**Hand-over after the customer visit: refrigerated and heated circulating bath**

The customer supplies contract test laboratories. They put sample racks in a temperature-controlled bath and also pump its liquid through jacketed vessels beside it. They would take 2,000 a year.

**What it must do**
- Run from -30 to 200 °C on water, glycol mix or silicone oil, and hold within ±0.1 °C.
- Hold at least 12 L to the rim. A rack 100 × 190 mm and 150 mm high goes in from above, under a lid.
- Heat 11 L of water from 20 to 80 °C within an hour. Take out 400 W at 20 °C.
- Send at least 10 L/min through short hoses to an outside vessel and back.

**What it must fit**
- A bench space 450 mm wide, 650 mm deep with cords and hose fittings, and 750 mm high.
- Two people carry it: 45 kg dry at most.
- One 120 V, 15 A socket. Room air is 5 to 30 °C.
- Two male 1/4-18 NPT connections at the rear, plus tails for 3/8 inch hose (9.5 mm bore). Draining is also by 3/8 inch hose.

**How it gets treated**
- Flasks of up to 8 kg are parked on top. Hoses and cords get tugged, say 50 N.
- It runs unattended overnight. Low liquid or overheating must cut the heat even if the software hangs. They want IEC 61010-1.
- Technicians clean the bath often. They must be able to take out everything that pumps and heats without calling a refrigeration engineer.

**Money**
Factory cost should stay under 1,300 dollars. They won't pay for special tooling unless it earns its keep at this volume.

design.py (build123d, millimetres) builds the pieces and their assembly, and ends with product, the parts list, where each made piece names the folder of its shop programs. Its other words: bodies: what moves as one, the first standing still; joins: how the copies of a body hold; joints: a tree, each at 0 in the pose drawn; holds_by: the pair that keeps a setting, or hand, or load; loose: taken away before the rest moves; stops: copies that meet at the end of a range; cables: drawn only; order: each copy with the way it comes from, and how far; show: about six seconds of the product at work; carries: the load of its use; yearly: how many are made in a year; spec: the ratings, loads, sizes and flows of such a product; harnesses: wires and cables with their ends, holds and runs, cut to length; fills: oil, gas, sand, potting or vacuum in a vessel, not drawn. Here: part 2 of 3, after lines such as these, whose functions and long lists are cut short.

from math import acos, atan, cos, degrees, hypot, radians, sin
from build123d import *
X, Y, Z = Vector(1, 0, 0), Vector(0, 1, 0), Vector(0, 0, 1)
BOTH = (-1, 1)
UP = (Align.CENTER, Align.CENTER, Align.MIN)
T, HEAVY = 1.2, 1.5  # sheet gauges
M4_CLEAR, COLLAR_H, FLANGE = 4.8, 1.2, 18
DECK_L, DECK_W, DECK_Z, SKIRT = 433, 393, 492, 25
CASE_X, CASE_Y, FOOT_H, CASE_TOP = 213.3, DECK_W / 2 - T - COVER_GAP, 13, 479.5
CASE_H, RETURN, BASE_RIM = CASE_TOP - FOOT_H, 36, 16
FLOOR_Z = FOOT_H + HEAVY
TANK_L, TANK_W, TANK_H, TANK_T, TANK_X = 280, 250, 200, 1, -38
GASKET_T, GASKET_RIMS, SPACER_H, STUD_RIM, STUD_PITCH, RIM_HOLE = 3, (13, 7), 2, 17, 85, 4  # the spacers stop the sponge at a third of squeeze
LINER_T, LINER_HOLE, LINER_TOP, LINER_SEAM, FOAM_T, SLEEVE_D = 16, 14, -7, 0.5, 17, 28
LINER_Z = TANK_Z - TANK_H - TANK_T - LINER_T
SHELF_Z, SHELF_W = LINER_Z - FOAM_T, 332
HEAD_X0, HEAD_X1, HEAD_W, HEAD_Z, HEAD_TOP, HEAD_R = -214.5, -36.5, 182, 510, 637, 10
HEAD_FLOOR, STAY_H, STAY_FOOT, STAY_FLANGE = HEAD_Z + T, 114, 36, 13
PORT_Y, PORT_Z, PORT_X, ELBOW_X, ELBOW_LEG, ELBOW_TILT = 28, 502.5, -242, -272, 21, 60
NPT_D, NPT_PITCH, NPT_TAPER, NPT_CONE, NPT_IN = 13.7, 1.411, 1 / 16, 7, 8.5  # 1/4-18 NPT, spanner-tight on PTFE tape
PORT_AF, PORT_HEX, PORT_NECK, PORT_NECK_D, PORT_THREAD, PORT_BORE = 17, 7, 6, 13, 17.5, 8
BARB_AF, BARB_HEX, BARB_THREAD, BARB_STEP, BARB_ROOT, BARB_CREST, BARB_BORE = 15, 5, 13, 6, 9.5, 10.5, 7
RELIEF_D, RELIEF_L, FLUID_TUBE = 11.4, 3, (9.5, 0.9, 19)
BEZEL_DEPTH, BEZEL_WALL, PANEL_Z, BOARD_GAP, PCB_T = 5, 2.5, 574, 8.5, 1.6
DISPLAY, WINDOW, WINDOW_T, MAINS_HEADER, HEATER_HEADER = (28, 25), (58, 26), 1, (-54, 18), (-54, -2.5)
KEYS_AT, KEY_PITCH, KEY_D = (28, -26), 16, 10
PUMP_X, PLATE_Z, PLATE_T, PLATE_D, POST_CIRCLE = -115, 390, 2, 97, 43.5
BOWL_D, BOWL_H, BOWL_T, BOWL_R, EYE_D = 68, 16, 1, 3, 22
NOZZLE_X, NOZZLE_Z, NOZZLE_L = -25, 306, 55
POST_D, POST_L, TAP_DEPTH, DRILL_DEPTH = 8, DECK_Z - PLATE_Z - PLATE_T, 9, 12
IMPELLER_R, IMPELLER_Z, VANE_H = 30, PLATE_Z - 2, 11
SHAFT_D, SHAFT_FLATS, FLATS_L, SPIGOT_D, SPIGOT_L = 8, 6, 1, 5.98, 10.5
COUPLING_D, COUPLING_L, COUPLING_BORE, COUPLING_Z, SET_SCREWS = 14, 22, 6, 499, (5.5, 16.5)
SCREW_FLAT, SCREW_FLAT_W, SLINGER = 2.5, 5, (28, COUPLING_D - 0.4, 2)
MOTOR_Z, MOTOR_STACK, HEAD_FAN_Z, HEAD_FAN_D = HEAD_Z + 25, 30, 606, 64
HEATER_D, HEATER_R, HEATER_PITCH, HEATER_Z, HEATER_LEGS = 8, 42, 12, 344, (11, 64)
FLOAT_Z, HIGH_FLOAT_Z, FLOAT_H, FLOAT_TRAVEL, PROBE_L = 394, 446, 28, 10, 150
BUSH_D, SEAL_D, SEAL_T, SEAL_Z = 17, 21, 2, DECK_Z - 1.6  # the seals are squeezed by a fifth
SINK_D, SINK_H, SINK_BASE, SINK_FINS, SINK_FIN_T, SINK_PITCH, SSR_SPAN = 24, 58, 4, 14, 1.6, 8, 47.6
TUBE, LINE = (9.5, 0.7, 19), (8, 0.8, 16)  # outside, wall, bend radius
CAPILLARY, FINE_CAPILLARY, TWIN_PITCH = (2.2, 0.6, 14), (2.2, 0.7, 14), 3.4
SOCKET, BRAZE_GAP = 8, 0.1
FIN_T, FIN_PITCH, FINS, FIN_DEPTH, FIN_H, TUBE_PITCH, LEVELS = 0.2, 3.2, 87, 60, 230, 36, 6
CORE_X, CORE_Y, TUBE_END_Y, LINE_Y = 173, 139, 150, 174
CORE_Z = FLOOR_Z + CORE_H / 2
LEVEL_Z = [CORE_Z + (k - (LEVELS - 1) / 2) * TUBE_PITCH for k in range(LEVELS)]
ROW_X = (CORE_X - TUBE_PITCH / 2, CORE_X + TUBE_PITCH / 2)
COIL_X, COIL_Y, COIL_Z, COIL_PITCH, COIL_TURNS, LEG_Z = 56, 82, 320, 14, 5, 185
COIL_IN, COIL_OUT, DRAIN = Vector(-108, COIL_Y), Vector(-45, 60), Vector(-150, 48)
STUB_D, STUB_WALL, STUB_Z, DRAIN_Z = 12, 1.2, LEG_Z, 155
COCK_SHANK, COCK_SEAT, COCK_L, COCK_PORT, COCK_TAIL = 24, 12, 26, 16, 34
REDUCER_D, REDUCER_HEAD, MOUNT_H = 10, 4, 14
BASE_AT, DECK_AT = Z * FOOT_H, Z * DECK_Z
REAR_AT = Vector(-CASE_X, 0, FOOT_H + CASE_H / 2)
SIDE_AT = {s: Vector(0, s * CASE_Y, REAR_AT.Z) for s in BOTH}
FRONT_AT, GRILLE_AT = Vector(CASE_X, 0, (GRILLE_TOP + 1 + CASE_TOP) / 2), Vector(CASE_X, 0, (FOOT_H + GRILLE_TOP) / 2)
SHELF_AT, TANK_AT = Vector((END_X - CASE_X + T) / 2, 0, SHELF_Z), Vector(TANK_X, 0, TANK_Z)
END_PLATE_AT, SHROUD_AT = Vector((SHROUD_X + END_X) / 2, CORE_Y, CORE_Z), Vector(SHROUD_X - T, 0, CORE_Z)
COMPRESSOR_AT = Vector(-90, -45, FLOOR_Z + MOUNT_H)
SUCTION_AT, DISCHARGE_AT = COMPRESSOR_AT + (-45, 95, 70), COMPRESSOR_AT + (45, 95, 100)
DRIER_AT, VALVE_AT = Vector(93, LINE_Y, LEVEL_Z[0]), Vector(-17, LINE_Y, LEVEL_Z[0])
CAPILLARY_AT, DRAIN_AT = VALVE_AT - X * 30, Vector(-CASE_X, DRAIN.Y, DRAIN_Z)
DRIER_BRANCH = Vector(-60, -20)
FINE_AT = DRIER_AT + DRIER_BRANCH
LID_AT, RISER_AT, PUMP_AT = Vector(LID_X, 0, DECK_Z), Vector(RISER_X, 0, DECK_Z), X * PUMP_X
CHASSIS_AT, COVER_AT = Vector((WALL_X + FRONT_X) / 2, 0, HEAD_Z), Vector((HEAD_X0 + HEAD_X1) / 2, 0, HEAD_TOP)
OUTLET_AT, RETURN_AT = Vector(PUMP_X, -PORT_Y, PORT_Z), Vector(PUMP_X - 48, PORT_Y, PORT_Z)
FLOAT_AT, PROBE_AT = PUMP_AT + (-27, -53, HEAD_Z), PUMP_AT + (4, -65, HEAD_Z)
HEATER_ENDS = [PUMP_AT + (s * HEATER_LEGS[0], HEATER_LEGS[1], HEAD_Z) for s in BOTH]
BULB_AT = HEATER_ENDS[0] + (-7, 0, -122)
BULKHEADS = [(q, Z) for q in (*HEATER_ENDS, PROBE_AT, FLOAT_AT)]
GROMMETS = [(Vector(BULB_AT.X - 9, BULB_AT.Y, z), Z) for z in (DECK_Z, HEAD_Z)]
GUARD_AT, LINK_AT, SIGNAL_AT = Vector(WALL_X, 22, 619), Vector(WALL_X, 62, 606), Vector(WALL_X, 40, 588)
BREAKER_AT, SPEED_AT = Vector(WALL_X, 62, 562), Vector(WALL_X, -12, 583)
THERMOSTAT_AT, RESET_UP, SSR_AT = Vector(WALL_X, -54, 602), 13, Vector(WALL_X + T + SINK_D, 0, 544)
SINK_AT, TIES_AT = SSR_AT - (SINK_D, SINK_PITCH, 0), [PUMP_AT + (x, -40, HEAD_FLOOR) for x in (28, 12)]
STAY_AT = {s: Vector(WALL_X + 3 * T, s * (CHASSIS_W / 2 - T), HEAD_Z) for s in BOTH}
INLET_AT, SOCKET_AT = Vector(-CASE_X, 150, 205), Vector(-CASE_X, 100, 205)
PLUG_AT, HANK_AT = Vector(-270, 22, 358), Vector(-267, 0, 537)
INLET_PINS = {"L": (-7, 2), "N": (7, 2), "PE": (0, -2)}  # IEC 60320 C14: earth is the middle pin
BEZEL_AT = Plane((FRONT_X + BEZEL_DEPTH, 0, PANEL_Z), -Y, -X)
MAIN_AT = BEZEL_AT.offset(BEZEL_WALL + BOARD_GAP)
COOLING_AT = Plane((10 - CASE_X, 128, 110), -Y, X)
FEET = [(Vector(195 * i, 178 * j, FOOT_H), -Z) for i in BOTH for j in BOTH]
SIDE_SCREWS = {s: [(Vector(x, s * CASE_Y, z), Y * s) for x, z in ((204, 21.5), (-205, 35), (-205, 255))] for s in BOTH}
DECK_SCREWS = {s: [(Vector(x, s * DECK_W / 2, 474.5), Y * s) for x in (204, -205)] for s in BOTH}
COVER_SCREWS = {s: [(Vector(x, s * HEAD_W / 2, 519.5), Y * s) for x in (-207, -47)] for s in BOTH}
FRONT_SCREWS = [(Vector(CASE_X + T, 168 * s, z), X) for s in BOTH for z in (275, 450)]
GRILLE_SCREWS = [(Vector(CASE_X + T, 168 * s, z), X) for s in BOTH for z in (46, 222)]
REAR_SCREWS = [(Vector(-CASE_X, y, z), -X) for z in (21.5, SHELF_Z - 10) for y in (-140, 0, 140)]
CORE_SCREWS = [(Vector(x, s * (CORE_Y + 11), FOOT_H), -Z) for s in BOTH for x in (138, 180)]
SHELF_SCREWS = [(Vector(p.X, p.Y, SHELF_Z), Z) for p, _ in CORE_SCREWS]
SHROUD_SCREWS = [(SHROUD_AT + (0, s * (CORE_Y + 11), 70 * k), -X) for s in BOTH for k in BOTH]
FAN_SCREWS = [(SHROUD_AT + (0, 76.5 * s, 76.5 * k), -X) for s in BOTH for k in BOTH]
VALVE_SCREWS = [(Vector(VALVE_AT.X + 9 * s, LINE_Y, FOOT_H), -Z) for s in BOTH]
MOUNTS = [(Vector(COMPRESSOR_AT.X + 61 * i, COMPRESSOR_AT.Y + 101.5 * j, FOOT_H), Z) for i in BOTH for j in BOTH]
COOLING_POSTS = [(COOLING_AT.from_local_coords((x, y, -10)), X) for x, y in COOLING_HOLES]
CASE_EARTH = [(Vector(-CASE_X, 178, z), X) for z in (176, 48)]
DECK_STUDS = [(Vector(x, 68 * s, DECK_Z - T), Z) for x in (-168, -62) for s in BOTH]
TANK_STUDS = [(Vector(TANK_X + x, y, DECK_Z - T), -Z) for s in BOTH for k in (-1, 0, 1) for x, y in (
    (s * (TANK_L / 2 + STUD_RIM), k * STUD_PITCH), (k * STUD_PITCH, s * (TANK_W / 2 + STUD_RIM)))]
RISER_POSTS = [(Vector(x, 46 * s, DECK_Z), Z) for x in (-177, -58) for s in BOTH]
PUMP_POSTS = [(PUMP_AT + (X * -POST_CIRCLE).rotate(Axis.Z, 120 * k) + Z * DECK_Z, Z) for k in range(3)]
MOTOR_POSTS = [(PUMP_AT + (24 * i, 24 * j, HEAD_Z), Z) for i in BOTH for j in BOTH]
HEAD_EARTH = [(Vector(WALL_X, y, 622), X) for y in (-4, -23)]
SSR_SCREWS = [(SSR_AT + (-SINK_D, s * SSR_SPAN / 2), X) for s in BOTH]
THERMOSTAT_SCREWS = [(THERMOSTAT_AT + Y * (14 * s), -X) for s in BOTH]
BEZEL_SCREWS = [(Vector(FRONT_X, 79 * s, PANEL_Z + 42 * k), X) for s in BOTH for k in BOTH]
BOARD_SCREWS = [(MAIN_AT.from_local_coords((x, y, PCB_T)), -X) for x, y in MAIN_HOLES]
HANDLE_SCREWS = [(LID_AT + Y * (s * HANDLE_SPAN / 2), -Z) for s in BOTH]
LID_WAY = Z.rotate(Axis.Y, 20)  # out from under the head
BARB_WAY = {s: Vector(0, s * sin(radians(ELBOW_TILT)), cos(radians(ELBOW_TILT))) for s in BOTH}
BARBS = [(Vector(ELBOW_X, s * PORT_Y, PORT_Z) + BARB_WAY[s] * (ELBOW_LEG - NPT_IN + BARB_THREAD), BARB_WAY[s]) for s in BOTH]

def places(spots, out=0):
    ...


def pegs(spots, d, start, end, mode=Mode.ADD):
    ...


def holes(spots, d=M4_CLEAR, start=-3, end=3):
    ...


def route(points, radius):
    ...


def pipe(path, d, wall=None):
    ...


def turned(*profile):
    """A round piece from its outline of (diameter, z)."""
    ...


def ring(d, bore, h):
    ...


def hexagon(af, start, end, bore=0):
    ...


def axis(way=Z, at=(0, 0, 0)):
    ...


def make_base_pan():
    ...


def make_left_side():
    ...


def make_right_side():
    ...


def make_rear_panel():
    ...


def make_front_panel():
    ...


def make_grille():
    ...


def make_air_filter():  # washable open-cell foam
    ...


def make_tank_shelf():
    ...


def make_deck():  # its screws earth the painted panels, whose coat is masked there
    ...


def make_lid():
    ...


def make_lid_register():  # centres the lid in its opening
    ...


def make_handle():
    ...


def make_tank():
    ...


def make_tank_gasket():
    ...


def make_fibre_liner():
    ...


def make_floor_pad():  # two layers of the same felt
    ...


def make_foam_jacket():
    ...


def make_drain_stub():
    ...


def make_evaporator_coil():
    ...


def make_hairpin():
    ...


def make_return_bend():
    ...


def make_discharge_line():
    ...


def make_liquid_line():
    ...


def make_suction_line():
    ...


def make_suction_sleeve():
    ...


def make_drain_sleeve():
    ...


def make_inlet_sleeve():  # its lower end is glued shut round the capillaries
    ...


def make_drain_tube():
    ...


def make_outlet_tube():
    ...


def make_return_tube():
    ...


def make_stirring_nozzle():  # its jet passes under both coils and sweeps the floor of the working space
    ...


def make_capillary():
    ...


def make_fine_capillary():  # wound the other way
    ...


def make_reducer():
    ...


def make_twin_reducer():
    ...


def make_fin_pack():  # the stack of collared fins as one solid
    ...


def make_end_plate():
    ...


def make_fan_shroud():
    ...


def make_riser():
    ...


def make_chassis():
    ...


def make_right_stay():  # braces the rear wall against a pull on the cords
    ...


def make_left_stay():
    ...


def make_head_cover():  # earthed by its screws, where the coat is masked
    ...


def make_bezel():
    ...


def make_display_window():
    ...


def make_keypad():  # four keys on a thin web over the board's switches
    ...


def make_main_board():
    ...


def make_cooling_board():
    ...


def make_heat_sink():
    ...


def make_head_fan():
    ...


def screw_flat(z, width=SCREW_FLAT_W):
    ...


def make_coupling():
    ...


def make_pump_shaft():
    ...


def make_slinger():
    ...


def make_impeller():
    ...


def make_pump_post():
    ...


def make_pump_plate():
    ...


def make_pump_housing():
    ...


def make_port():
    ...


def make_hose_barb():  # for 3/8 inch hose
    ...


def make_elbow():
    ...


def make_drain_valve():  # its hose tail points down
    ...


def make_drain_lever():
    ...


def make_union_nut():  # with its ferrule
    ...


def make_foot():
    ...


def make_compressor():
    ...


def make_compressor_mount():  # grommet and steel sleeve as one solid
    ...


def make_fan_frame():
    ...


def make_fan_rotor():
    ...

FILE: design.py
def make_filter_drier():
    branch = axis(-X, Z * -DRIER_BRANCH.X)
    with BuildPart() as p:
        add(turned((8.1, 0), (10, 0), (10, 10), (19, 18), (19, 66), (8, 76), (8, 88), (6.4, 88), (6.4, SOCKET), (8.1, SOCKET)))
        pegs(branch, 5, 5, -DRIER_BRANCH.Y)
        holes(branch, FINE_CAPILLARY[0] + BRAZE_GAP, 0, -DRIER_BRANCH.Y)
    return p.part


def make_solenoid_valve():
    with BuildPart() as p:
        with Locations(Z * (FLOOR_Z - VALVE_AT.Z)):
            Box(28, 20, VALVE_AT.Z - FLOOR_Z + 10, align=UP)
        with Locations(Z * 10):
            Box(36, 28, 38, align=UP)
        pegs(axis(X), 10, -30, 30)
        holes(axis(X) + axis(-X), LINE[0] + BRAZE_GAP, 16, 30)
        holes(axis(X), 3, -16, 16)
        with Locations(-VALVE_AT):
            holes(VALVE_SCREWS, 4, -11, 0)
    return p.part


def make_pump_motor():
    with BuildPart() as p:
        Box(60, 60, MOTOR_STACK, align=UP)
        with Locations((0, 40, MOTOR_STACK / 2)):
            Box(60, 20, MOTOR_STACK)
            Box(34, 26, MOTOR_STACK + 14)  # winding
        pegs(axis(), 26, -12, MOTOR_STACK + 12)
        holes(axis(), SPIGOT_D + 0.06, -12, MOTOR_STACK + 12)
        holes(axis(), 20.2, -0.1, MOTOR_STACK + 0.1)
        with Locations(-PUMP_AT - Z * HEAD_Z):
            holes(MOTOR_POSTS, 4.5, 0, MOTOR_STACK)
    return p.part


def make_motor_rotor():
    top = HEAD_FAN_Z - 2 - MOTOR_Z
    with BuildPart() as p:
        pegs(axis(), SPIGOT_D, COUPLING_Z + SPIGOT_L + 0.5 - MOTOR_Z, top)
        pegs(axis(), 20, 0, MOTOR_STACK)
        screw_flat(top, 32)
        screw_flat(COUPLING_Z + SET_SCREWS[1] - MOTOR_Z)
    return p.part


def bulkhead(spots):
    """The M10 x 1 bush by which a heater or sensor hangs from the chassis; its collar presses a seal under the riser."""
    pegs(spots, SEAL_D, SEAL_Z - HEAD_Z - 2, SEAL_Z - HEAD_Z)
    pegs(spots, BUSH_D, SEAL_Z - HEAD_Z, 0)
    pegs(spots, 10, 0, 9)


def make_heater():
    x, y = HEATER_LEGS
    turns = 3 - degrees(acos(HEATER_R / hypot(x, y)) - atan(x / y)) / 180
    with BuildLine() as line:
        coil = Helix(HEATER_PITCH, turns * HEATER_PITCH, HEATER_R, Z * (HEATER_Z - HEAD_Z), mode=Mode.PRIVATE)
        coil = coil.rotate(Axis.Z, 90 + 180 * (3 - turns))
        add(coil)
        for end in (0, 1):
            corner = coil @ end + (coil % end) * ((y - (coil @ end).Y) / (coil % end).Y)
            FilletPolyline(coil @ end, corner, (corner.X, corner.Y, -5), radius=14)
    with BuildPart() as p:
        add(pipe(line.wire(), HEATER_D))
        ends = [((s * x, y), Z) for s in BOTH]
        bulkhead(ends)
        pegs(ends, 6, 9, 14)
    return p.part


def make_probe():
    with BuildPart() as p:
        bulkhead(axis())
        pegs(axis(), 4, -PROBE_L, 0)
    return p.part


def make_float_stem():  # two reeds in series: one opens when the lower float sinks, the other when the upper float rises
    low = FLOAT_Z - HEAD_Z
    with BuildPart() as p:
        bulkhead(axis())
        pegs(axis(), 8, low - 4, 0)
        for z in (low, HIGH_FLOAT_Z - HEAD_Z):
            pegs([(Z * z, -Z), (Z * (z + FLOAT_H + FLOAT_TRAVEL), Z)], 13, 0, 2)
    return p.part


def make_float():
    with BuildPart() as p:
        Cylinder(14, FLOAT_H, align=UP)
        fillet(p.edges().filter_by(GeomType.CIRCLE), 6)
        holes(axis(), 8.5, 0, FLOAT_H)
    return p.part


def make_thermostat():
    with BuildPart() as p:
        with Locations(Z * (-T - 15)):
            Box(40, 34, 30)
        pegs(axis(Z, Y * -RESET_UP), 4, -T, 4)
        holes([(X * (14 * s), Z) for s in BOTH], 4, -10, 0)
        holes(axis(), 6.1, -10, 0)
    return p.part


def make_thermostat_dial():
    with BuildPart() as p:
        add(turned((0, -10), (6, -10), (6, -T), (15, -T), (15, 10), (13, 11), (0, 11)))
        with Locations(Z * 11):
            Box(1.5, 15, 4, mode=Mode.SUBTRACT)
    return p.part


def make_grommet():
    return turned((2.6, -1.5), (10, -1.5), (10, 0), (7.1, 0), (7.1, T), (10, T), (10, T + 1.5), (2.6, T + 1.5))


def make_bulb_clip():
    with BuildPart() as p:
        with BuildSketch():
            for grow, mode in ((0.4, Mode.ADD), (0, Mode.SUBTRACT)):
                Circle(3 + grow, mode=mode)
                with Locations((7, 0)):
                    Circle(HEATER_D / 2 + grow, mode=mode)
                Rectangle(7, 4 + 2 * grow, align=(Align.MIN, Align.CENTER), mode=mode)
            with Locations((11, 0)):
                Rectangle(6, 5, mode=Mode.SUBTRACT)
        extrude(amount=8)
    return p.part


def make_solid_state_relay():
    with BuildPart() as p:
        with Locations(X * 11):
            Box(22, 58, 45)
        with Locations(X * 14), GridLocations(0, SSR_SPAN + 2, 1, 2):
            Box(20, 12, 11, mode=Mode.SUBTRACT)
        with Locations(-SSR_AT):
            holes(SSR_SCREWS, start=SINK_D, end=SINK_D + 4)
    return p.part


def panel_unit(face, body, depth, recess=None):
    """A snap-in unit: its rim on the panel at z = 0, its body behind."""
    with BuildPart() as p:
        Box(*face, 2, align=UP)
        with Locations(Z * -depth):
            Box(*body, depth, align=UP)
        with Locations(Z * (-T - 1)):
            Box(body[0] + 1, 6, 2)
        if recess:
            with Locations(Z * (2 - recess[2])):
                Box(*recess, align=UP, mode=Mode.SUBTRACT)
    return p.part


def make_power_inlet():  # IEC 60320 C14
    with BuildPart() as p:
        add(panel_unit((31, 24), (27.2, 19.8), 20, (25.2, 17.4, 17.5)))
        with Locations(*[(y, -z, -7 if net == "PE" else -9) for net, (y, z) in INLET_PINS.items()]):
            Box(2, 4, 17.5)
    return p.part


def make_breaker():
    with BuildPart() as p:
        add(panel_unit((25, 33), (22, 30), 26, (18, 26, 10)))
        holes(axis(X, -Z), 3.1, -10.5, 10.5)
    return p.part


def make_rocker():
    with BuildPart() as p:
        Box(17.6, 23, 8, rotation=(10, 0, 0))
        pegs(axis(X), 3, -10.4, 10.4)
    return p.part


def gland(d, af, length, bore):
    with BuildPart() as p:
        add(turned((0, -8), (d, -8), (d, 5.5), (af, 5.5), (af, length - 5), (d - 1, length), (0, length)))
        add(hexagon(af, 0, 3.5))
        holes(axis(), bore, -8, length)
    return p.part


CORD_D, LINK_D, SIGNAL_D, GUARD_L, GUARD_R, HANK_PITCH = 8.5, 8, 5, 16, 31, 9.5


def make_cord_guard():
    path = route([(8, 0, 0), (-GUARD_L - GUARD_R, 0, 0), (-GUARD_L - GUARD_R, 0, -GUARD_R - 4)], GUARD_R)
    with BuildPart() as p:
        add(pipe(path, 12.5))
        pegs(axis(-X), 16, -8, 0)
        add(Plane((0, 0, 0), Y, -X) * hexagon(21, 0, GUARD_L - 2))
        pegs([(path @ (k / 11), path % (k / 11)) for k in range(4, 12)], 17.5, -4.5, -0.5)
        add(pipe(path, CORD_D + 0.4), mode=Mode.SUBTRACT)
    return p.part


def make_cord_tie():
    with BuildPart() as p:
        with BuildSketch(Plane.YZ):
            SlotCenterToCenter(2 * HANK_PITCH, CORD_D + 2.6)
            with Locations((0, CORD_D / 2 + 3)):
                Rectangle(6, 5)
            SlotCenterToCenter(2 * HANK_PITCH, CORD_D + 0.2, mode=Mode.SUBTRACT)
        extrude(amount=2, both=True)
    return p.part


def make_mains_plug():  # NEMA 5-15P
    with BuildPart() as p:
        add(turned((0, 0), (14, 0), (22, -6), (23, -24), (27, -28), (30, -60), (27, -64), (0, -64)))
        with Locations((-3, 0, -72)), GridLocations(0, 12.7, 1, 2):
            Box(6.3, 1.5, 16)
        pegs(axis(-Z, X * 8.9), 4.8, 64, 83)
    return p.part


def pan_screw(d, length):
    head, high = {2.9: (5.5, 2.4), 3: (5.6, 2.4), 4: (8, 3.1)}[d]
    with BuildPart() as p:
        Cylinder(head / 2, high, align=UP)
        fillet(p.edges().sort_by(Axis.Z)[-1], 0.6 * high)
        pegs(axis(), d, -length, 0)
        with Locations(Z * high), PolarLocations(0, 2, 0, 180):
            Box(d, d / 5, high, mode=Mode.SUBTRACT)
    return p.part


if __name__ == "__main__":
    screw, m3_screw, tapping_screw = pan_screw(4, 8), pan_screw(3, 6), pan_screw(2.9, 9.5)
    motor_screw, ssr_screw = pan_screw(4, 40), pan_screw(4, 30)
    earth_nut, grommet = hexagon(7, 0.6, 3.8, 4) + ring(8, 4, 0.6), make_grommet()
    m6_nut, m10_nut, m16_nut = hexagon(10, 0, 7, 6), hexagon(16, 0, 5, 10), hexagon(22, 0, 5, 16)
    knurled_nut = turned((4, 0), (8, 0), (8, 5.2), (16, 5.2), (16, 9.2), (4, 9.2))
    mount_stud, deck_stud, earth_stud, set_screw = ring(6, 0, 35), ring(4, 0, 30), ring(4, 0, 12), turned((0, 0), (4, 0), (4, -4), (0, -4))
    mount_washer, washer, insert = ring(18, 6.4, 1.6), ring(9, 4.3, 0.8), turned((4, 0), (5, 0), (5, -8), (4, -8))
    weld_stud, spacer, m3_nut = turned((0, 0), (4.5, 0), (4.5, 0.8), (3, 0.8), (3, 8), (0, 8)), ring(7, 4.7, SPACER_H), hexagon(5.5, 0, 2.4, 3)
    board_standoff, riser_standoff, motor_standoff = ring(4.2, 3, 10), ring(7.1, 4, 18), ring(7.1, 4, 25)
    foot, mount, end_plate, hairpin, return_bend = make_foot(), make_compressor_mount(), make_end_plate(), make_hairpin(), make_return_bend()
    seal, bath_float = ring(SEAL_D, BUSH_D, SEAL_T), make_float()
    pad, post, port, elbow, barb, clip = make_floor_pad(), make_pump_post(), make_port(), make_elbow(), make_hose_barb(), make_bulb_clip()

    def rear(at):
        return Plane(at, Y, -X).location

    def pump(z):
        return Location(PUMP_AT + Z * z)

    assembly = Compound(children=[
        Location(BASE_AT) * make_base_pan(),  # Base pan-1
        *[at * foot for at in places(FEET)],  # Foot
        *[at * screw for at in places(FEET, 4)],  # Foot screw
        *[at * mount_stud for at in places(MOUNTS)],  # Mount stud
        *[at * mount for at in places(MOUNTS, HEAVY)],  # Compressor mount
        Location(COMPRESSOR_AT) * make_compressor(),  # Compressor-1
        *[at * mount_washer for at in places(MOUNTS, HEAVY + MOUNT_H + 7)],  # Mount washer
        *[at * m6_nut for at in places(MOUNTS, HEAVY + MOUNT_H + 8.6)],  # Mount nut
        Location((CORE_X, ((FINS - 1) * FIN_PITCH + FIN_T) / 2, CORE_Z), (90, 0, 0)) * make_fin_pack(),  # Fin pack-1
        *[Location((END_PLATE_AT.X, s * CORE_Y, CORE_Z), (90 - 90 * s, 0, 0)) * end_plate for s in BOTH],  # End plate
        *[Location((CORE_X, TUBE_END_Y, z), (0, 0, 180)) * hairpin for z in LEVEL_Z],  # Hairpin tube
        *[Location((ROW_X[1 - k % 2], TUBE_END_Y - SOCKET, z + TUBE_PITCH / 2), (0, 90, 0)) * return_bend for k, z in enumerate(LEVEL_Z[:-1])],  # Return bend
        *[at * screw for at in places(CORE_SCREWS)],  # Condenser screw
        Location(SHROUD_AT) * make_fan_shroud(),  # Fan shroud-1
        *[at * screw for at in places(SHROUD_SCREWS)],  # Shroud screw
        rear(SHROUD_AT) * make_fan_frame(),  # Condenser fan-1
        rear(SHROUD_AT) * make_fan_rotor(),  # Fan rotor-1
        *[at * screw for at in places(FAN_SCREWS, 4)],  # Fan screw, thread lock
        Location(DISCHARGE_AT) * make_discharge_line(),  # Discharge line-1
        Location(DRIER_AT) * make_liquid_line(),  # Liquid line-1
        rear(DRIER_AT) * make_filter_drier(),  # Filter drier-1
        Location(VALVE_AT) * make_solenoid_valve(),  # Solenoid valve-1
        *[at * screw for at in places(VALVE_SCREWS)],  # Valve screw
        Plane(CAPILLARY_AT, Y, X).location * make_reducer(),  # Reducer-1
        Location(COIL_IN + Z * LEG_Z) * make_twin_reducer(),  # Twin reducer-1
        Location(CAPILLARY_AT) * make_capillary(),  # Capillary-1
        Location(FINE_AT) * make_fine_capillary(),  # Fine capillary-1
        Location(COIL_IN + Z * LEG_Z) * make_inlet_sleeve(),  # Inlet sleeve-1
        Location(SUCTION_AT) * make_suction_line(),  # Suction line-1
        Location(SUCTION_AT) * make_suction_sleeve(),  # Suction sleeve-1
        Location(REAR_AT) * make_rear_panel(),  # Rear panel-1
        *[at * screw for at in places(REAR_SCREWS)],  # Rear screw
        Location(SHELF_AT) * make_tank_shelf(),  # Tank shelf-1
        *[at * screw for at in places(SHELF_SCREWS)],  # Shelf screw
        Location(TANK_AT) * make_foam_jacket(),  # Foam jacket-1
        Location((TANK_X, 0, LINER_Z)) * make_fibre_liner(),  # Fibre liner-1
        *[Location((TANK_X, 0, LINER_Z + k * LINER_T / 2)) * pad for k in range(2)],  # Floor pad
        Location(TANK_AT) * make_tank(),  # Tank-1
        Location(TANK_AT) * make_tank_gasket(),  # Tank gasket-1
        *[at * weld_stud for at in places(TANK_STUDS)],  # Tank stud
        *[at * spacer for at in places(TANK_STUDS)],  # Tank spacer
        *[at * m3_nut for at in places(TANK_STUDS, SPACER_H + TANK_T)],  # Tank nut, thread lock
        pump(LEG_Z) * make_evaporator_coil(),  # Evaporator coil-1
        Location(DRAIN + Z * STUB_Z) * make_drain_stub(),  # Drain stub-1
        Location(DRAIN_AT) * make_drain_tube(),  # Drain tube-1
        Location(DRAIN_AT) * make_drain_sleeve(),  # Drain sleeve-1
        rear(DRAIN_AT) * make_drain_valve(),  # Drain valve-1
        rear(DRAIN_AT) * make_drain_lever(),  # Drain lever-1
        Plane(DRAIN_AT + X * T, Y, X).location * hexagon(24, 0, 8, 16),  # Drain valve nut-1
        Plane(DRAIN_AT + X * COCK_SHANK, Y, X).location * make_union_nut(),  # Union nut-1
        *[at * board_standoff for at in places(COOLING_POSTS)],  # Board standoff
        COOLING_AT.location * make_cooling_board(),  # Cooling board-1
        *[at * m3_screw for at in places(COOLING_POSTS, 10 + PCB_T)],  # Cooling board screw
        rear(INLET_AT) * make_power_inlet(),  # Power inlet-1
        rear(SOCKET_AT) * turned((0, -12), (16, -12), (16, 0), (20, 0), (20, 3), (12, 3), (12, 12), (0, 12)),  # Signal socket-1
        Location(SIDE_AT[-1]) * make_left_side(),  # Left side-1
        Location(SIDE_AT[1]) * make_right_side(),  # Right side-1
        *[at * screw for at in places(SIDE_SCREWS[-1] + SIDE_SCREWS[1])],  # Side screw
        Location(FRONT_AT) * make_front_panel(),  # Front panel-1
        rear((CASE_X, 0, (FOOT_H + BASE_RIM + SHELF_Z - HEAVY) / 2)) * make_air_filter(),  # Air filter-1
        Location(GRILLE_AT) * make_grille(),  # Grille-1
        *[at * screw for at in places(FRONT_SCREWS + GRILLE_SCREWS)],  # Front screw
        Location(DECK_AT) * make_deck(),  # Deck-1
        *[at * screw for at in places(DECK_SCREWS[-1] + DECK_SCREWS[1])],  # Deck screw
        *[at * deck_stud for at in places(DECK_STUDS)],  # Deck stud
        Location(LID_AT) * make_lid(),  # Lid-1
        Location(LID_AT) * make_lid_register(),  # Lid register-1
        Location(LID_AT + Z * T) * make_handle(),  # Handle-1
        *[at * insert for at in places(HANDLE_SCREWS, -T)],  # Handle insert
        *[at * screw for at in places(HANDLE_SCREWS, T)],  # Handle screw
        Location(RISER_AT) * make_riser(),  # Riser-1
        *[at * riser_standoff for at in places(RISER_POSTS)],  # Riser standoff
        Location(OUTLET_AT) * make_outlet_tube(),  # Outlet tube-1
        Location(RETURN_AT) * make_return_tube(),  # Return tube-1
        *[rear((PORT_X, s * PORT_Y, PORT_Z)) * port for s in BOTH],  # Port
        *[Location((ELBOW_X, s * PORT_Y, PORT_Z), (-s * ELBOW_TILT, 0, 0)) * elbow for s in BOTH],  # Elbow
        *[at * barb for at in places(BARBS)],  # Hose barb
        *[at * post for at in places(PUMP_POSTS, -POST_L)],  # Pump post
        *[at * screw for at in places(PUMP_POSTS, T)],  # Post screw
        pump(PLATE_Z) * make_pump_plate(),  # Pump plate-1
        pump(PLATE_Z) * make_pump_housing(),  # Pump housing-1
        pump(NOZZLE_Z) * make_stirring_nozzle(),  # Stirring nozzle-1
        *[at * screw for at in places([(q, -Z) for q, _ in PUMP_POSTS], POST_L + PLATE_T + BOWL_T)],  # Housing screw
        Location(CHASSIS_AT) * make_chassis(),  # Chassis-1
        Location(STAY_AT[-1]) * make_left_stay(),  # Left stay-1
        Location(STAY_AT[1]) * make_right_stay(),  # Right stay-1
        *[at * screw for at in places(RISER_POSTS, HEAD_FLOOR - DECK_Z)],  # Chassis screw
        *[at * motor_standoff for at in places(MOTOR_POSTS)],  # Motor standoff
        *[at * earth_stud for at in places(HEAD_EARTH + CASE_EARTH)],  # Earth stud
        *[at * earth_nut for at in places(HEAD_EARTH + CASE_EARTH, T + 0.8)],  # Earth nut
        pump(MOTOR_Z) * make_pump_motor(),  # Pump motor-1
        pump(MOTOR_Z) * make_motor_rotor(),  # Motor rotor-1
        *[at * motor_screw for at in places(MOTOR_POSTS, MOTOR_Z + MOTOR_STACK - HEAD_Z)],  # Motor screw
        pump(HEAD_FAN_Z) * Rot(180, 0, 0) * make_head_fan(),  # Head fan-1
        pump(HEAD_FAN_Z - 10) * turned((10.55, 0), (11.8, 0), (12, 4.2), (10.75, 4.2)),  # Hub ring-1
        pump(COUPLING_Z) * make_coupling(),  # Coupling-1
        *[at * set_screw for at in places([(PUMP_AT + Z * (COUPLING_Z + z), X) for z in SET_SCREWS], SCREW_FLAT + 4)],  # Set screw, thread lock
        pump(IMPELLER_Z - FLATS_L) * make_pump_shaft(),  # Pump shaft-1
        pump(HEAD_Z - 3) * make_slinger(),  # Slinger-1
        pump(IMPELLER_Z) * Rot(180, 0, 0) * make_impeller(),  # Impeller-1
        pump(IMPELLER_Z - T - 0.8) * washer,  # Impeller washer-1
        pump(IMPELLER_Z - T - 0.8) * Rot(180, 0, 0) * screw,  # Impeller screw, thread lock-1
        pump(HEAD_Z) * make_heater(),  # Heater-1
        Location(PROBE_AT) * make_probe(),  # Probe-1
        Location(FLOAT_AT) * make_float_stem(),  # Float switch-1
        *[Location((FLOAT_AT.X, FLOAT_AT.Y, z)) * bath_float for z in (FLOAT_Z, HIGH_FLOAT_Z)],  # Float
        *[at * seal for at in places(BULKHEADS, SEAL_Z - HEAD_Z)],  # Bush seal
        *[at * m10_nut for at in places(BULKHEADS, T)],  # Bulkhead nut
        rear(THERMOSTAT_AT) * make_thermostat(),  # Safety thermostat-1
        rear(THERMOSTAT_AT) * make_thermostat_dial(),  # Thermostat dial-1
        *[at * screw for at in places(THERMOSTAT_SCREWS)],  # Thermostat screw
        Location(BULB_AT) * ring(6, 0, 50),  # Thermostat sensor-1
        *[Location(BULB_AT + Z * z) * clip for z in (8, 34)],  # Sensor clip
        *[at * grommet for at in places(GROMMETS)],  # Grommet
        Location(SINK_AT) * make_heat_sink(),  # Heat sink-1
        Location(SSR_AT) * make_solid_state_relay(),  # Solid state relay-1
        *[at * ssr_screw for at in places(SSR_SCREWS, SINK_D + 4)],  # Relay screw
        rear(BREAKER_AT) * make_breaker(),  # Breaker switch-1
        rear(BREAKER_AT + X) * make_rocker(),  # Rocker-1
        rear(SPEED_AT) * panel_unit((21, 15), (19, 12.7), 14),  # Speed switch-1
        Location(GUARD_AT) * make_cord_guard(),  # Cord gland-1
        rear(LINK_AT) * gland(16, 19, 25, LINK_D),  # Link gland-1
        rear(SIGNAL_AT) * gland(12, 15, 22, SIGNAL_D),  # Signal gland-1
        *[Plane(q + X * T, Y, X).location * m16_nut for q in (GUARD_AT, LINK_AT, SOCKET_AT)],  # Gland nut
        Plane(SIGNAL_AT + X * T, Y, X).location * hexagon(18, 0, 6, 12),  # Signal gland nut-1
        BEZEL_AT.location * make_bezel(),  # Bezel-1
        BEZEL_AT.location * Location(DISPLAY) * make_display_window(),  # Display window-1
        BEZEL_AT.location * Location((*KEYS_AT, BEZEL_WALL)) * make_keypad(),  # Keypad-1
        MAIN_AT.location * make_main_board(),  # Main board-1
        *[at * tapping_screw for at in places(BOARD_SCREWS)],  # Main board screw
        *[at * screw for at in places(BEZEL_SCREWS, 2)],  # Bezel screw
        *[at * knurled_nut for at in places(DECK_STUDS, HEAD_FLOOR - DECK_Z + T)],  # Knurled nut
        Location(COVER_AT) * make_head_cover(),  # Head cover-1
        *[at * screw for at in places(COVER_SCREWS[-1] + COVER_SCREWS[1])],  # Cover screw
        Location(PLUG_AT) * make_mains_plug(),  # Mains plug-1
        Location(HANK_AT) * make_cord_tie(),  # Cord tie-1
    ])


def copies(name, last=1, first=1):
    return [f"{name}-{k}" for k in range(first, last + 1)]


def put(name, last=1, way=Z, travel=30, first=1, **more):
    return {"put": [name] if name[0] == "@" else copies(name, last, first), "from": way, "travel": travel, **more}


def both_sides(name, each):
    return [put(name, each, -Y), put(name, 2 * each, Y, first=each + 1)]


def group(name, *steps):
    return {"group": name, "steps": steps}


def join(names, other, how):
    return [[name, other, how] for name in names]


def made(material, finish, *names):
    return {n: {"folder": n.lower().replace(" ", "_"), "material": material, "finish": finish} for n in names}


def bought(what, finish, material, grams, *threads):
    return {"bought": what, "finish": finish, "material": material, "grams": grams, "threads": threads}


def thread(male, d, pitch, start, end):
    return {"male": male, "d": d, "pitch": pitch, "from": Vector(start), "to": Vector(end)}


STAINLESS, STEEL, BLACK = "stainless steel 304", "mild steel S235", "black plastic"
BUSH = thread(True, 10, 1, Z * 0, Z * 9)
MOTOR = "two-speed shaded-pole motor 120 V 45 W 3000 rpm, thermally protected"
FAN, FLOAT = "axial fan 180 x 65, 120 V 25 W", "stainless two-level reed float switch, reeds in series, 200 C"
COCK = "quarter-turn bulkhead drain valve, 230 C, for 9.5 tube and 3/8 inch hose"
BREAKER, THERMOSTAT = "two-pole rocker switch with 15 A circuit breaker", "safety thermostat with thermal cut-out, 40 to 220 C, manual reset"
pieces = {
    **made("galvanised steel DX51D", "zinc steel", "Base pan", "Rear panel", "Tank shelf", "End plate", "Fan shroud", "Chassis",
           "Left stay", "Right stay"),
    **made("steel DC01", "white paint", "Left side", "Right side", "Front panel", "Grille", "Head cover"),
    **made(STAINLESS, "brushed stainless steel", "Deck", "Lid", "Lid register", "Riser", "Tank", "Evaporator coil", "Drain stub",
           "Drain tube", "Outlet tube", "Return tube", "Pump plate", "Pump housing", "Stirring nozzle", "Impeller"),
    **made("stainless steel 303", "stainless steel", "Pump post", "Pump shaft", "Coupling", "Hose barb"),
    **made("copper", "copper", "Hairpin tube", "Return bend", "Discharge line", "Liquid line", "Suction line", "Capillary", "Fine capillary"),
    **made("brass C360", "brass", "Port", "Reducer", "Twin reducer"),
    **made("aluminium 3003-H14", "aluminium", "Fin pack"),
    **made("aluminium 6063-T6", "aluminium", "Heat sink"),
    **made("foam", "#3a3a3a foam", "Foam jacket", "Air filter"),
    **made("felt", "#e8e2cf felt", "Fibre liner", "Floor pad"),
    **made("foam", "#b5432f foam", "Tank gasket"),
    **made("silicone", "#b5432f rubber", "Slinger"),
    **made("silicone", "#d8dde0 rubber", "Keypad"),
    **made("bakelite", BLACK, "Handle"),
    **made("PC-ABS V0", "#66808f plastic", "Bezel"),
    **made("PA6", "white plastic", "Head fan"),
    **made("PC", "clear", "Display window"),
    **made("FR4", "green", "Main board", "Cooling board"),
    **{f"{use} screw": {"bought": "ISO7045 M4x8", "material": STAINLESS, "finish": "stainless steel"} for use in (
        "Foot", "Condenser", "Shroud", "Valve", "Rear", "Shelf", "Side", "Front", "Deck", "Handle", "Post", "Housing",
        "Chassis", "Thermostat", "Bezel", "Cover")},

    **{name: {"bought": size, "material": STAINLESS, "finish": "stainless steel"} for name, size in {
        "Impeller screw, thread lock": "ISO7045 M4x8", "Impeller washer": "ISO7089 M4", "Set screw, thread lock": "ISO4026 M4x4",
        "Drain valve nut": "ISO4035 M16x1.5", "Bulkhead nut": "ISO4035 M10x1",
        "Fan screw, thread lock": "ISO7045 M4x8", "Tank nut, thread lock": "ISO4032 M3",
        "Motor screw": "ISO7045 M4x40", "Relay screw": "ISO7045 M4x30", "Knurled nut": "DIN466 M4"}.items()},
    **{name: {"bought": size, "material": "stainless steel 17-4PH", "finish": "stainless steel"} for name, size in {
        "Deck stud": "STUD M4x30", "Riser standoff": "STANDOFF M4x18"}.items()},  # hard enough to clinch into 304
    **{name: {"bought": size} for name, size in {
        "Cooling board screw": "ISO7045 M3x6", "Main board screw": "TAPPING 2.9x9.5", "Mount stud": "STUD M6x35",
        "Mount nut": "ISO7040 M6", "Earth stud": "STUD M4x12", "Handle insert": "INSERT M4x8",
        "Board standoff": "STANDOFF M3x10", "Motor standoff": "STANDOFF M4x25", "Link gland": "GLAND M16",
        "Signal gland": "GLAND M12"}.items()},
    "Foot": bought("rubber foot 24 x 13 with steel washer", "black rubber", "rubber", 6),
    "Compressor": bought("hermetic compressor R-134a 120 V 300 W with starter and overload", "black paint", STEEL, 10500),
    "Compressor mount": bought("compressor grommet with steel sleeve", "black rubber", "rubber NR", 14),
    "Mount washer": bought("large washer 6.4 x 18 x 1.6", "zinc steel", STEEL, 3),
    "Condenser fan": bought(FAN, "black paint", "aluminium A380", 1100),
    "Fan rotor": bought(FAN, BLACK, "PBT-GF30 V0", 400),
    "Filter drier": bought("copper filter-drier 19 x 88 with a capillary branch", "copper", "copper", 60),
    "Solenoid valve": bought("refrigerant solenoid valve 120 V 8 W", "brass", "brass CW617N", 280,
                             *[thread(False, 4, 0.7, q - VALVE_AT + Z * HEAVY, q - VALVE_AT + Z * 11) for q, _ in VALVE_SCREWS]),
    "Suction sleeve": bought("slit EPDM foam pipe insulation 8 x 10, 150 C", "#202020 foam", "foam", 20),
    "Inlet sleeve": bought("slit EPDM foam pipe insulation 10 x 9, 150 C", "#202020 foam", "foam", 6),
    "Drain sleeve": bought("slit silicone foam pipe insulation 10 x 9, 230 C", "#b5432f foam", "foam", 18),
    "Bush seal": bought("silicone sealing washer 17 x 21 x 2", "#b5432f rubber", "silicone", 0.3),
    "Tank stud": bought("weld stud ISO 13918 PT M3x8", "stainless steel", STAINLESS, 0.5, thread(True, 3, 0.5, Z * 1.5, Z * 8)),
    "Tank spacer": bought("round spacer 7 x 4.7 x 2", "stainless steel", STAINLESS, 0.3),
    "Earth nut": bought("M4 nut with captive toothed lock washer", "stainless steel", STAINLESS, 1, thread(False, 4, 0.7, Z * 0, Z * 3.8)),
    "Hub ring": bought("spring compression ring for 11 mm fan hubs", "stainless steel", "stainless spring steel 301", 1),
    "Grommet": bought("split silicone grommet for a 7 mm hole", "#b5432f rubber", "silicone", 0.3),
    "Elbow": bought("elbow 1/4 NPT female", "stainless steel", "stainless steel 316", 50,
                    *[thread(False, NPT_D, NPT_PITCH, way * ELBOW_LEG, way * (ELBOW_LEG - 10)) for way in (X, Z)]),
    "Drain valve": bought(COCK, "stainless steel", "stainless steel 316", 95, thread(True, 16, 1.5, Z * 0, Z * -COCK_SHANK)),
    "Drain lever": bought(COCK, BLACK, "stainless steel 316", 30),
    "Union nut": bought("union nut M16x1.5 with ferrule for 9.5 tube", "stainless steel", "stainless steel 316", 18,
                        thread(False, 16, 1.5, Z * -8, Z * 0)),
    "Pump motor": bought(MOTOR, "dark grey paint", STEEL, 1000),
    "Motor rotor": bought(MOTOR, "steel", "stainless steel 420", 95),
    "Heater": bought("tubular immersion heater 120 V 1100 W", "stainless steel", "stainless steel 316", 320,
                     *[thread(True, 10, 1, (q.X - PUMP_X, q.Y, 0), (q.X - PUMP_X, q.Y, 9)) for q in HEATER_ENDS]),
    "Probe": bought(f"Pt100 probe 4 x {PROBE_L}, four leads", "stainless steel", "stainless steel 316", 30, BUSH),
    "Float switch": bought(FLOAT, "stainless steel", "stainless steel 316", 43, BUSH),
    "Float": bought(FLOAT, "stainless steel", "stainless steel 316", 9),
    "Safety thermostat": bought(THERMOSTAT, "#e6e0d0 plastic", "PBT-GF30 V0", 60,
                                *[thread(False, 4, 0.7, (14 * s, 0, -T), (14 * s, 0, -10)) for s in BOTH]),
    "Thermostat dial": bought(THERMOSTAT, BLACK, "PBT-GF30 V0", 4),
    "Thermostat sensor": bought("sensing phial 6 x 50 of the safety thermostat", "stainless steel", "stainless steel 316", 8),
    "Sensor clip": {**bought("stainless spring clip for 6 and 8 mm", "stainless steel", "stainless spring steel 301", 1), "flexible": True},
    "Solid state relay": bought("solid state relay 25 A 240 V, zero-crossing triac", BLACK, "PBT-GF30 V0", 90),
    "Breaker switch": bought(BREAKER, BLACK, "PA6 V0", 25),
    "Rocker": bought(BREAKER, BLACK, "PA6 V0", 3),
    "Speed switch": bought("snap-in changeover switch 6 A 250 V", BLACK, "PA6 V0", 5),
    "Power inlet": bought("snap-in IEC C14 inlet", BLACK, "PA6 V0", 12),
    "Signal socket": bought("M12 4-pin panel socket with leads", "nickel", "brass C360", 20, thread(True, 16, 1.5, Z * 0, Z * -12)),
    "Cord gland": bought("cable gland M16 with spiral bend guard", BLACK, "PA6", 14, thread(True, 16, 1.5, X * 0, X * 8)),
    "Gland nut": bought("gland lock nut M16x1.5", BLACK, "PA6", 2, thread(False, 16, 1.5, Z * 0, Z * 5)),
    "Signal gland nut": bought("gland lock nut M12x1.5", BLACK, "PA6", 1, thread(False, 12, 1.5, Z * 0, Z * 6)),
    "Cord tie": bought("cable tie 4 x 150", BLACK, "PA6", 1),
    "Mains plug": bought("moulded mains plug NEMA 5-15P", BLACK, "PVC", 45),
}
pieces["Port"]["threads"] = [thread(True, NPT_D, NPT_PITCH, Z * RELIEF_L, Z * PORT_THREAD)]
pieces["Hose barb"]["threads"] = [thread(True, NPT_D, NPT_PITCH, Z * -RELIEF_L, Z * -BARB_THREAD)]

order = [
    put("Base pan"), put("Mount stud", 4, -Z, 40), put("Foot", 4, -Z), put("Foot screw", 4, -Z),
    group("condenser", put("Fin pack"), put("End plate", 1, -Y), put("End plate", 2, Y, first=2), put("Hairpin tube", LEVELS, -Y, 320),
          put("Return bend", LEVELS - 1, Y), put("Fan shroud", 1, -X), put("Shroud screw", 4, -X)),
    put("@condenser"), put("Condenser screw", 4, -Z),
    group("compressor", put("Compressor"), put("Compressor mount", 4, -Z)),
    put("@compressor", travel=40), put("Mount washer", 4), put("Mount nut", 4),
    group("valve", put("Capillary"), put("Reducer", 1, X), put("Solenoid valve", 1, X), put("Filter drier", 1, X)),
    group("liquid side", put("@valve"), put("Fine capillary", 1, -Y, 14), put("Twin reducer")),
    put("Liquid line", 1, Y), put("@liquid side", path=[X * -10, Z * 18, Y * 130]), put("Valve screw", 2, -Z),
    put("Discharge line", 1, Y), put("Suction line", 1, Y),
    {"put": ["Condenser fan-1", "Fan rotor-1"], "from": Z, "travel": 220},
    put("Fan screw, thread lock", 2, path=[X * -80, Y * -120]), put("Fan screw, thread lock", 4, -X, 80, 3),
    put("Tank shelf", travel=260), put("Shelf screw", 4),
    put("Foam jacket", travel=250), put("Fibre liner", travel=230), put("Floor pad", travel=230), put("Floor pad", 2, travel=230, first=2),
    group("tank", put("Tank"), put("Drain stub", 1, -Z), put("Evaporator coil", travel=300)),
    group("deck", put("Deck"), put("Tank stud", 12, -Z), put("Deck stud", 4, -Z, 35)),
    group("bath", put("@deck"), put("Tank spacer", 12, -Z), put("Tank gasket", 1, -Z), put("@tank", way=-Z), put("Tank nut, thread lock", 12, -Z)),
    # the tank's three legs are brazed while the frame is open all round, then lagged
    put("@bath", travel=320), put("Drain tube", 1, -Z, 12),
    put("Suction sleeve", in_place="opened"), put("Inlet sleeve", path=[Z * -20, X * -130]),
    put("Drain sleeve", path=[Z * -22, Y * 200]),
    put("Union nut", 1, -X),
    group("rear", put("Rear panel"), put("Board standoff", 4, -X), put("Earth stud", 4, -X, first=3), put("Earth nut", 4, X, first=3),
          put("Power inlet", 1, -X), put("Signal socket", 1, -X), put("Gland nut", 3, X, first=3),
          put("Cooling board", 1, X), put("Cooling board screw", 4, X)),
    # the panels slide up under the deck's skirt
    put("@rear", turn={"at": [-CASE_X, 0, CASE_TOP], "axis": Y, "angle": 4}, path=[Z * -FOOT_H, X * -60]), put("Rear screw", 6, -X),
    put("Drain valve nut", path=[Y * -180, X * 20, Y * -80]), {"put": ["Drain valve-1", "Drain lever-1"], "from": -X, "travel": 30},
    put("Left side", path=[Z * -FOOT_H, Y * -45]), put("Right side", path=[Z * -FOOT_H, Y * 45]), *both_sides("Side screw", 3),
    put("Front panel", path=[Z * -FOOT_H, X * 30]), put("Front screw", 4, X), *both_sides("Deck screw", 2),
    put("Air filter", 1, X), put("Grille", 1, X), put("Front screw", 8, X, first=5),
    group("riser", put("Riser"), *[put(f"{use} tube", path=[(-2, 0, 8), Z * 120]) for use in ("Outlet", "Return")], put("Port", 2, -X),
          put("Riser standoff", 4, -Z), put("Pump post", 3, -Z), put("Post screw", 3)),
    group("chassis", put("Chassis"), put("Left stay", 1, Y), put("Right stay", 1, -Y),
          put("Motor standoff", 4, -Z), put("Earth stud", 2, -X), put("Earth nut", 2, X),
          put("Heat sink", 1, X), put("Solid state relay", travel=110), put("Relay screw", 2, X),
          put("Link gland", 1, -X), put("Signal gland", 1, -X), put("Cord gland", 1, -X), put("Gland nut", 2, X), put("Signal gland nut", 1, X),
          {"put": ["Breaker switch-1", "Rocker-1"], "from": -X, "travel": 35}, put("Speed switch", 1, -X),
          {"put": ["Safety thermostat-1", "Thermostat dial-1"], "from": X, "travel": 20}, put("Thermostat screw", 2, -X)),
    group("drive", {"put": ["Pump motor-1", "Motor rotor-1"]}, put("Coupling", 1, -Z), put("Pump shaft", 1, -Z),
          put("Set screw, thread lock", 2, X), put("Slinger", 1, -Z, 130)),
    group("housing", put("Pump housing"), put("Stirring nozzle", 1, -Z)),
    group("fan", put("Head fan"), put("Hub ring", 1, -Z)),
    group("bezel", put("Bezel"), put("Display window", 1, X), put("Keypad", 1, -X), put("Main board", 1, -X), put("Main board screw", 6, -X)),
    group("head", put("@riser"), put("@chassis"), put("Chassis screw", 4), put("Bush seal", 4, -Z),
          {"put": ["Float switch-1", "Float-1", "Float-2"], "from": -Z, "travel": 40}, put("Probe", 1, -Z, 40), put("Bulkhead nut", 4, first=3),
          put("@drive", travel=250), put("Motor screw", 4, travel=45), put("@fan"),
          put("Pump plate", 1, -Z, 45), put("Impeller", 1, -Z), put("Impeller washer", 1, -Z), put("Impeller screw, thread lock", 1, -Z),
          put("@housing", way=-Z, travel=45), put("Housing screw", 3, -Z), put("Heater", 1, -Z, 190),
          put("Bulkhead nut", 2), put("Thermostat sensor", path=[X * -9, Z * 140]), put("Sensor clip", 2, in_place="opened"),
          put("Grommet", 1, -Z, 8), put("Grommet", 2, travel=8, first=2), put("@bezel", way=X), put("Bezel screw", 4, X)),
    put("@head", travel=200), *[put("Knurled nut", k, first=k, path=[Z * FLANGE, Y * 50 * s]) for k, s in enumerate(BOTH * 2, 1)],
    put("Mains plug", 1, -X), put("Cord tie", in_place="tied"),  # the plug comes moulded on its cord
    put("Head cover", travel=135), *both_sides("Cover screw", 2),
    put("Elbow", 2, -X), put("Hose barb", 1, BARB_WAY[-1]), put("Hose barb", 2, BARB_WAY[1], first=2),
    group("lid", put("Handle insert", 2), put("Handle"), put("Lid", 1, -Z), put("Lid register", 1, -Z), put("Handle screw", 2, -Z)),
    put("@lid", way=LID_WAY),
]


def end(copy, by, at, out, **more):
    return {"on": copy, "by": by, "at": Vector(at), "out": out, **more}


def socket(board, ref, **more):
    return {"board": f"{board} board-1", "ref": ref, **more}


def earth(k, out):
    return end(f"Earth stud-{k}", "ring M4", (HEAD_EARTH + CASE_EARTH)[k - 1][0] + X * T, out, row=X)


def grip(copy, at, along=X, how="by"):
    return {how: copy, "at": Vector(at), "along": along}


def fork(at, along=X):
    return {"at": at, "along": along}


def pair(a, b, size, amps, live="L"):
    return [[live, a + ".1", b + ".1", size + " black", amps], ["N", a + ".2", b + ".2", size + " white", amps]]


def cord(kind, d, amps, live="L"):
    return [{"kind": kind, "d": d, "from": "plug", "to": "strip",
             "cores": [[live, "1", "1", "black", amps], ["N", "2", "2", "white", amps], ["PE", "3", "3", "green-yellow"]]}]


SSR_FACE, GUARD_TIP = SSR_AT + X * 22, GUARD_AT - (GUARD_L + GUARD_R, 0, GUARD_R + 2)
COOLING_SIGNALS = list(enumerate((("+5V", "red"), ("GND", "black"), ("COOL_ON", "yellow"), ("VALVE_ON", "blue")), 1))
harnesses = [
    {"name": "Mains cord", "after": "Cord tie-1",  # the stowed hank has two even turns
     "ends": {"plug": end("Mains plug-1", "mould", PLUG_AT, Z), "pe": earth(1, -Z),
              "strip": {"by": "strip", "at": GUARD_AT + X * 18, "along": X},
              "breaker": end("Breaker switch-1", "spade 6.3", BREAKER_AT + (26, 0, 8), X, row=Y, pitch=11, fitted_in_place=True)},
     "holds": {"gland": grip("Cord gland-1", GUARD_AT - X * 4), "guard": grip("Cord gland-1", GUARD_TIP, Z),
               **{f"hank{k + 2}": grip("Cord tie-1", HANK_AT + Y * (k * HANK_PITCH)) for k in (-1, 0, 1)}},
     "runs": [["strip", 22, "gland", 63, GUARD_AT - X * GUARD_L, GUARD_TIP + (9, 0, 24), "guard",
               165, [-270, 32, 563], [-296, 44, 556], [-320, 22, 552], [-305, -6, 542], "hank1",
               380, [-234, -10, 503], [-226, -10, 435], [-257, -10, 392], [-289, -10, 432], [-298, -5, 503], "hank2",
               410, [-233, 0, 503], [-228, 0, 430], [-262, 0, 384], [-300, 2, 425], [-319, 7, 495], "hank3",
               212, [-234, 10, 503], [-245, 16, 440], "plug"],
              {"via": ["strip", 95, [-165, 38, 600], "breaker"], "cover": "sleeve"}, ["strip", 110, [-172, 8, 604], "pe"]],
     "cables": cord("3x2.5 mains cable", CORD_D, 13),
     "wires": [*pair("strip", "breaker", "AWG14", 13), ["PE", "strip.3", "pe.1", "AWG14 green-yellow"]]},
    {"name": "Mains feed", "after": "Bezel screw-4",
     "ends": {"breaker": end("Breaker switch-1", "spade 6.3", BREAKER_AT + (26, 0, -8), X, row=Y, pitch=11), "board": socket("Main", "J1")},
     "runs": [["breaker", 122, [-140, 76, 568], [-100, 68, 590], "board"]],
     "wires": pair("breaker", "board", "AWG14", 13)},
    {"name": "Cabinet cord", "after": "Knurled nut-4",
     "ends": {"plug": end("Power inlet-1", "C13", INLET_AT - X * 2, -X, row=Y, exit=Z), "pe": earth(2, -Z),
              "strip": {"by": "strip", "at": LINK_AT + X * 18, "along": X},
              "board": socket("Main", "J2", fitted_in_place=True)},
     "holds": {"gland": grip("Link gland-1", LINK_AT - X * 8)},
     "runs": [["strip", 26, "gland", 470, [-272, 74, 588], [-298, 88, 545], [-324, 86, 480], [-318, 84, 410], [-275, 110, 325], "plug"],
              {"via": ["strip", 124, [-130, 60, 612], "board"], "cover": "sleeve"},
              ["strip", 150, [-165, 45, 622], [-165, 0, 622], [-190, -22, 602], "pe"]],
     "cables": cord("3x1.5 mains cable", LINK_D, 3.3, "L_COOL"),
     "wires": [*pair("strip", "board", "AWG16", 3.3, "L_COOL"), ["PE", "strip.3", "pe.1", "AWG16 green-yellow"]]},
    {"name": "Heater", "after": "Bezel screw-4",
     "ends": {"board": socket("Main", "J3"), "heater": end("Heater-1", "spade 6.3", HEATER_ENDS[1] + Z * 14, Z),
              "relay": end("Solid state relay-1", "fork", SSR_FACE + (0, 20, 14), Y, row=X)},
     "holds": {"y": fork([-96, 70, 564])},
     "runs": [["board", 30, "y"], ["y", 36, "heater"], ["y", 110, [-125, 76, 552], [-158, 54, 542], "relay"]],
     "wires": [["L_SAFE", "board.1", "relay.1", "AWG16 silicone red", 9.2], ["N", "board.3", "heater.1", "AWG16 silicone white", 9.2]]},
    {"name": "Heater link", "after": "Bezel screw-4",
     "ends": {"relay": end("Solid state relay-1", "fork", SSR_FACE + (0, 20, -14), Y, row=X),
              "heater": end("Heater-1", "flag", HEATER_ENDS[0] + (-3, 0, 13), -X)},
     "runs": [["relay", 58, "heater"]],
     "wires": [["L_HEAT", "relay.1", "heater.1", "AWG16 silicone red", 9.2]]},
    {"name": "Pump", "after": "Bezel screw-4",
     "ends": {"board": socket("Main", "J4"), "motor": end("Pump motor-1", "lead", PUMP_AT + (-17, 38, MOTOR_Z + 34), -X),
              "switch": end("Speed switch-1", "spade 4.8", SPEED_AT + X * 14, X, row=Y, pitch=7)},
     "holds": {"y": fork([-160, 25, 576], Y)},
     "runs": [["board", 130, [-80, 46, 568], [-95, 46, 579], [-140, 48, 579], "y"], ["y", 34, "motor"], ["y", 55, "switch"]],
     "wires": [["L_PUMP", "board.1", "switch.2", "AWG20 black", 0.6], ["N", "board.2", "motor.1", "AWG20 white", 0.6],
               ["FAST", "switch.1", "motor.2", "AWG20 brown", 0.6], ["SLOW", "switch.3", "motor.3", "AWG20 orange", 0.4]]},
    {"name": "Control", "after": "Knurled nut-4",
     "ends": {"board": socket("Main", "J5"), "cooling": socket("Main", "J8"),
              "limit": end("Safety thermostat-1", "spade 4.8", THERMOSTAT_AT + X * (T + 30), X, row=Y, pitch=12),
              "relay": end("Solid state relay-1", "spade 4.8", SSR_FACE + (-6, -29, 14), -Y, row=Z, pitch=8),
              "plug": end("Signal socket-1", "M12 4", SOCKET_AT - X * 12, -X, exit=Z, fitted_in_place=True)},
     "holds": {"front": grip("Chassis-1", TIES_AT[0] + Z * 4, how="tie"), "rear": grip("Chassis-1", TIES_AT[1] + Z * 4, how="tie"),
               "gland": grip("Signal gland-1", SIGNAL_AT - X * 7)},
     "runs": [["front", 105, [-66, -50, 535], [-78, -56, 575], "board"], ["front", 130, [-66, -40, 535], [-84, -46, 592], "cooling"],
              ["front", 16, "rear"], ["rear", 140, [-148, -36, 524], [-152, -50, 570], "limit"], ["rear", 105, [-140, -36, 518], [-162, -48, 535], "relay"],
              ["rear", 195, [-140, -36, 520], [-156, -24, 545], [-158, 8, 588], "gland", 410, [-252, 56, 565], [-238, 78, 510], [-230, 96, 400], "plug"]],
     "cables": [{"kind": "4x0.25 cable", "d": SIGNAL_D, "from": "cooling", "to": "plug",
                 "cores": [[net, str(k), str(k), colour, 0.1] for k, (net, colour) in COOLING_SIGNALS]}],
     "wires": [["+5V", "board.1", "limit.1", "AWG22 yellow", 0.1], ["LIMIT", "board.2", "limit.2", "AWG22 yellow", 0.1],
               ["SSR_P", "board.3", "relay.1", "AWG22 violet", 0.02], ["SSR_N", "board.4", "relay.2", "AWG22 grey", 0.02]]},
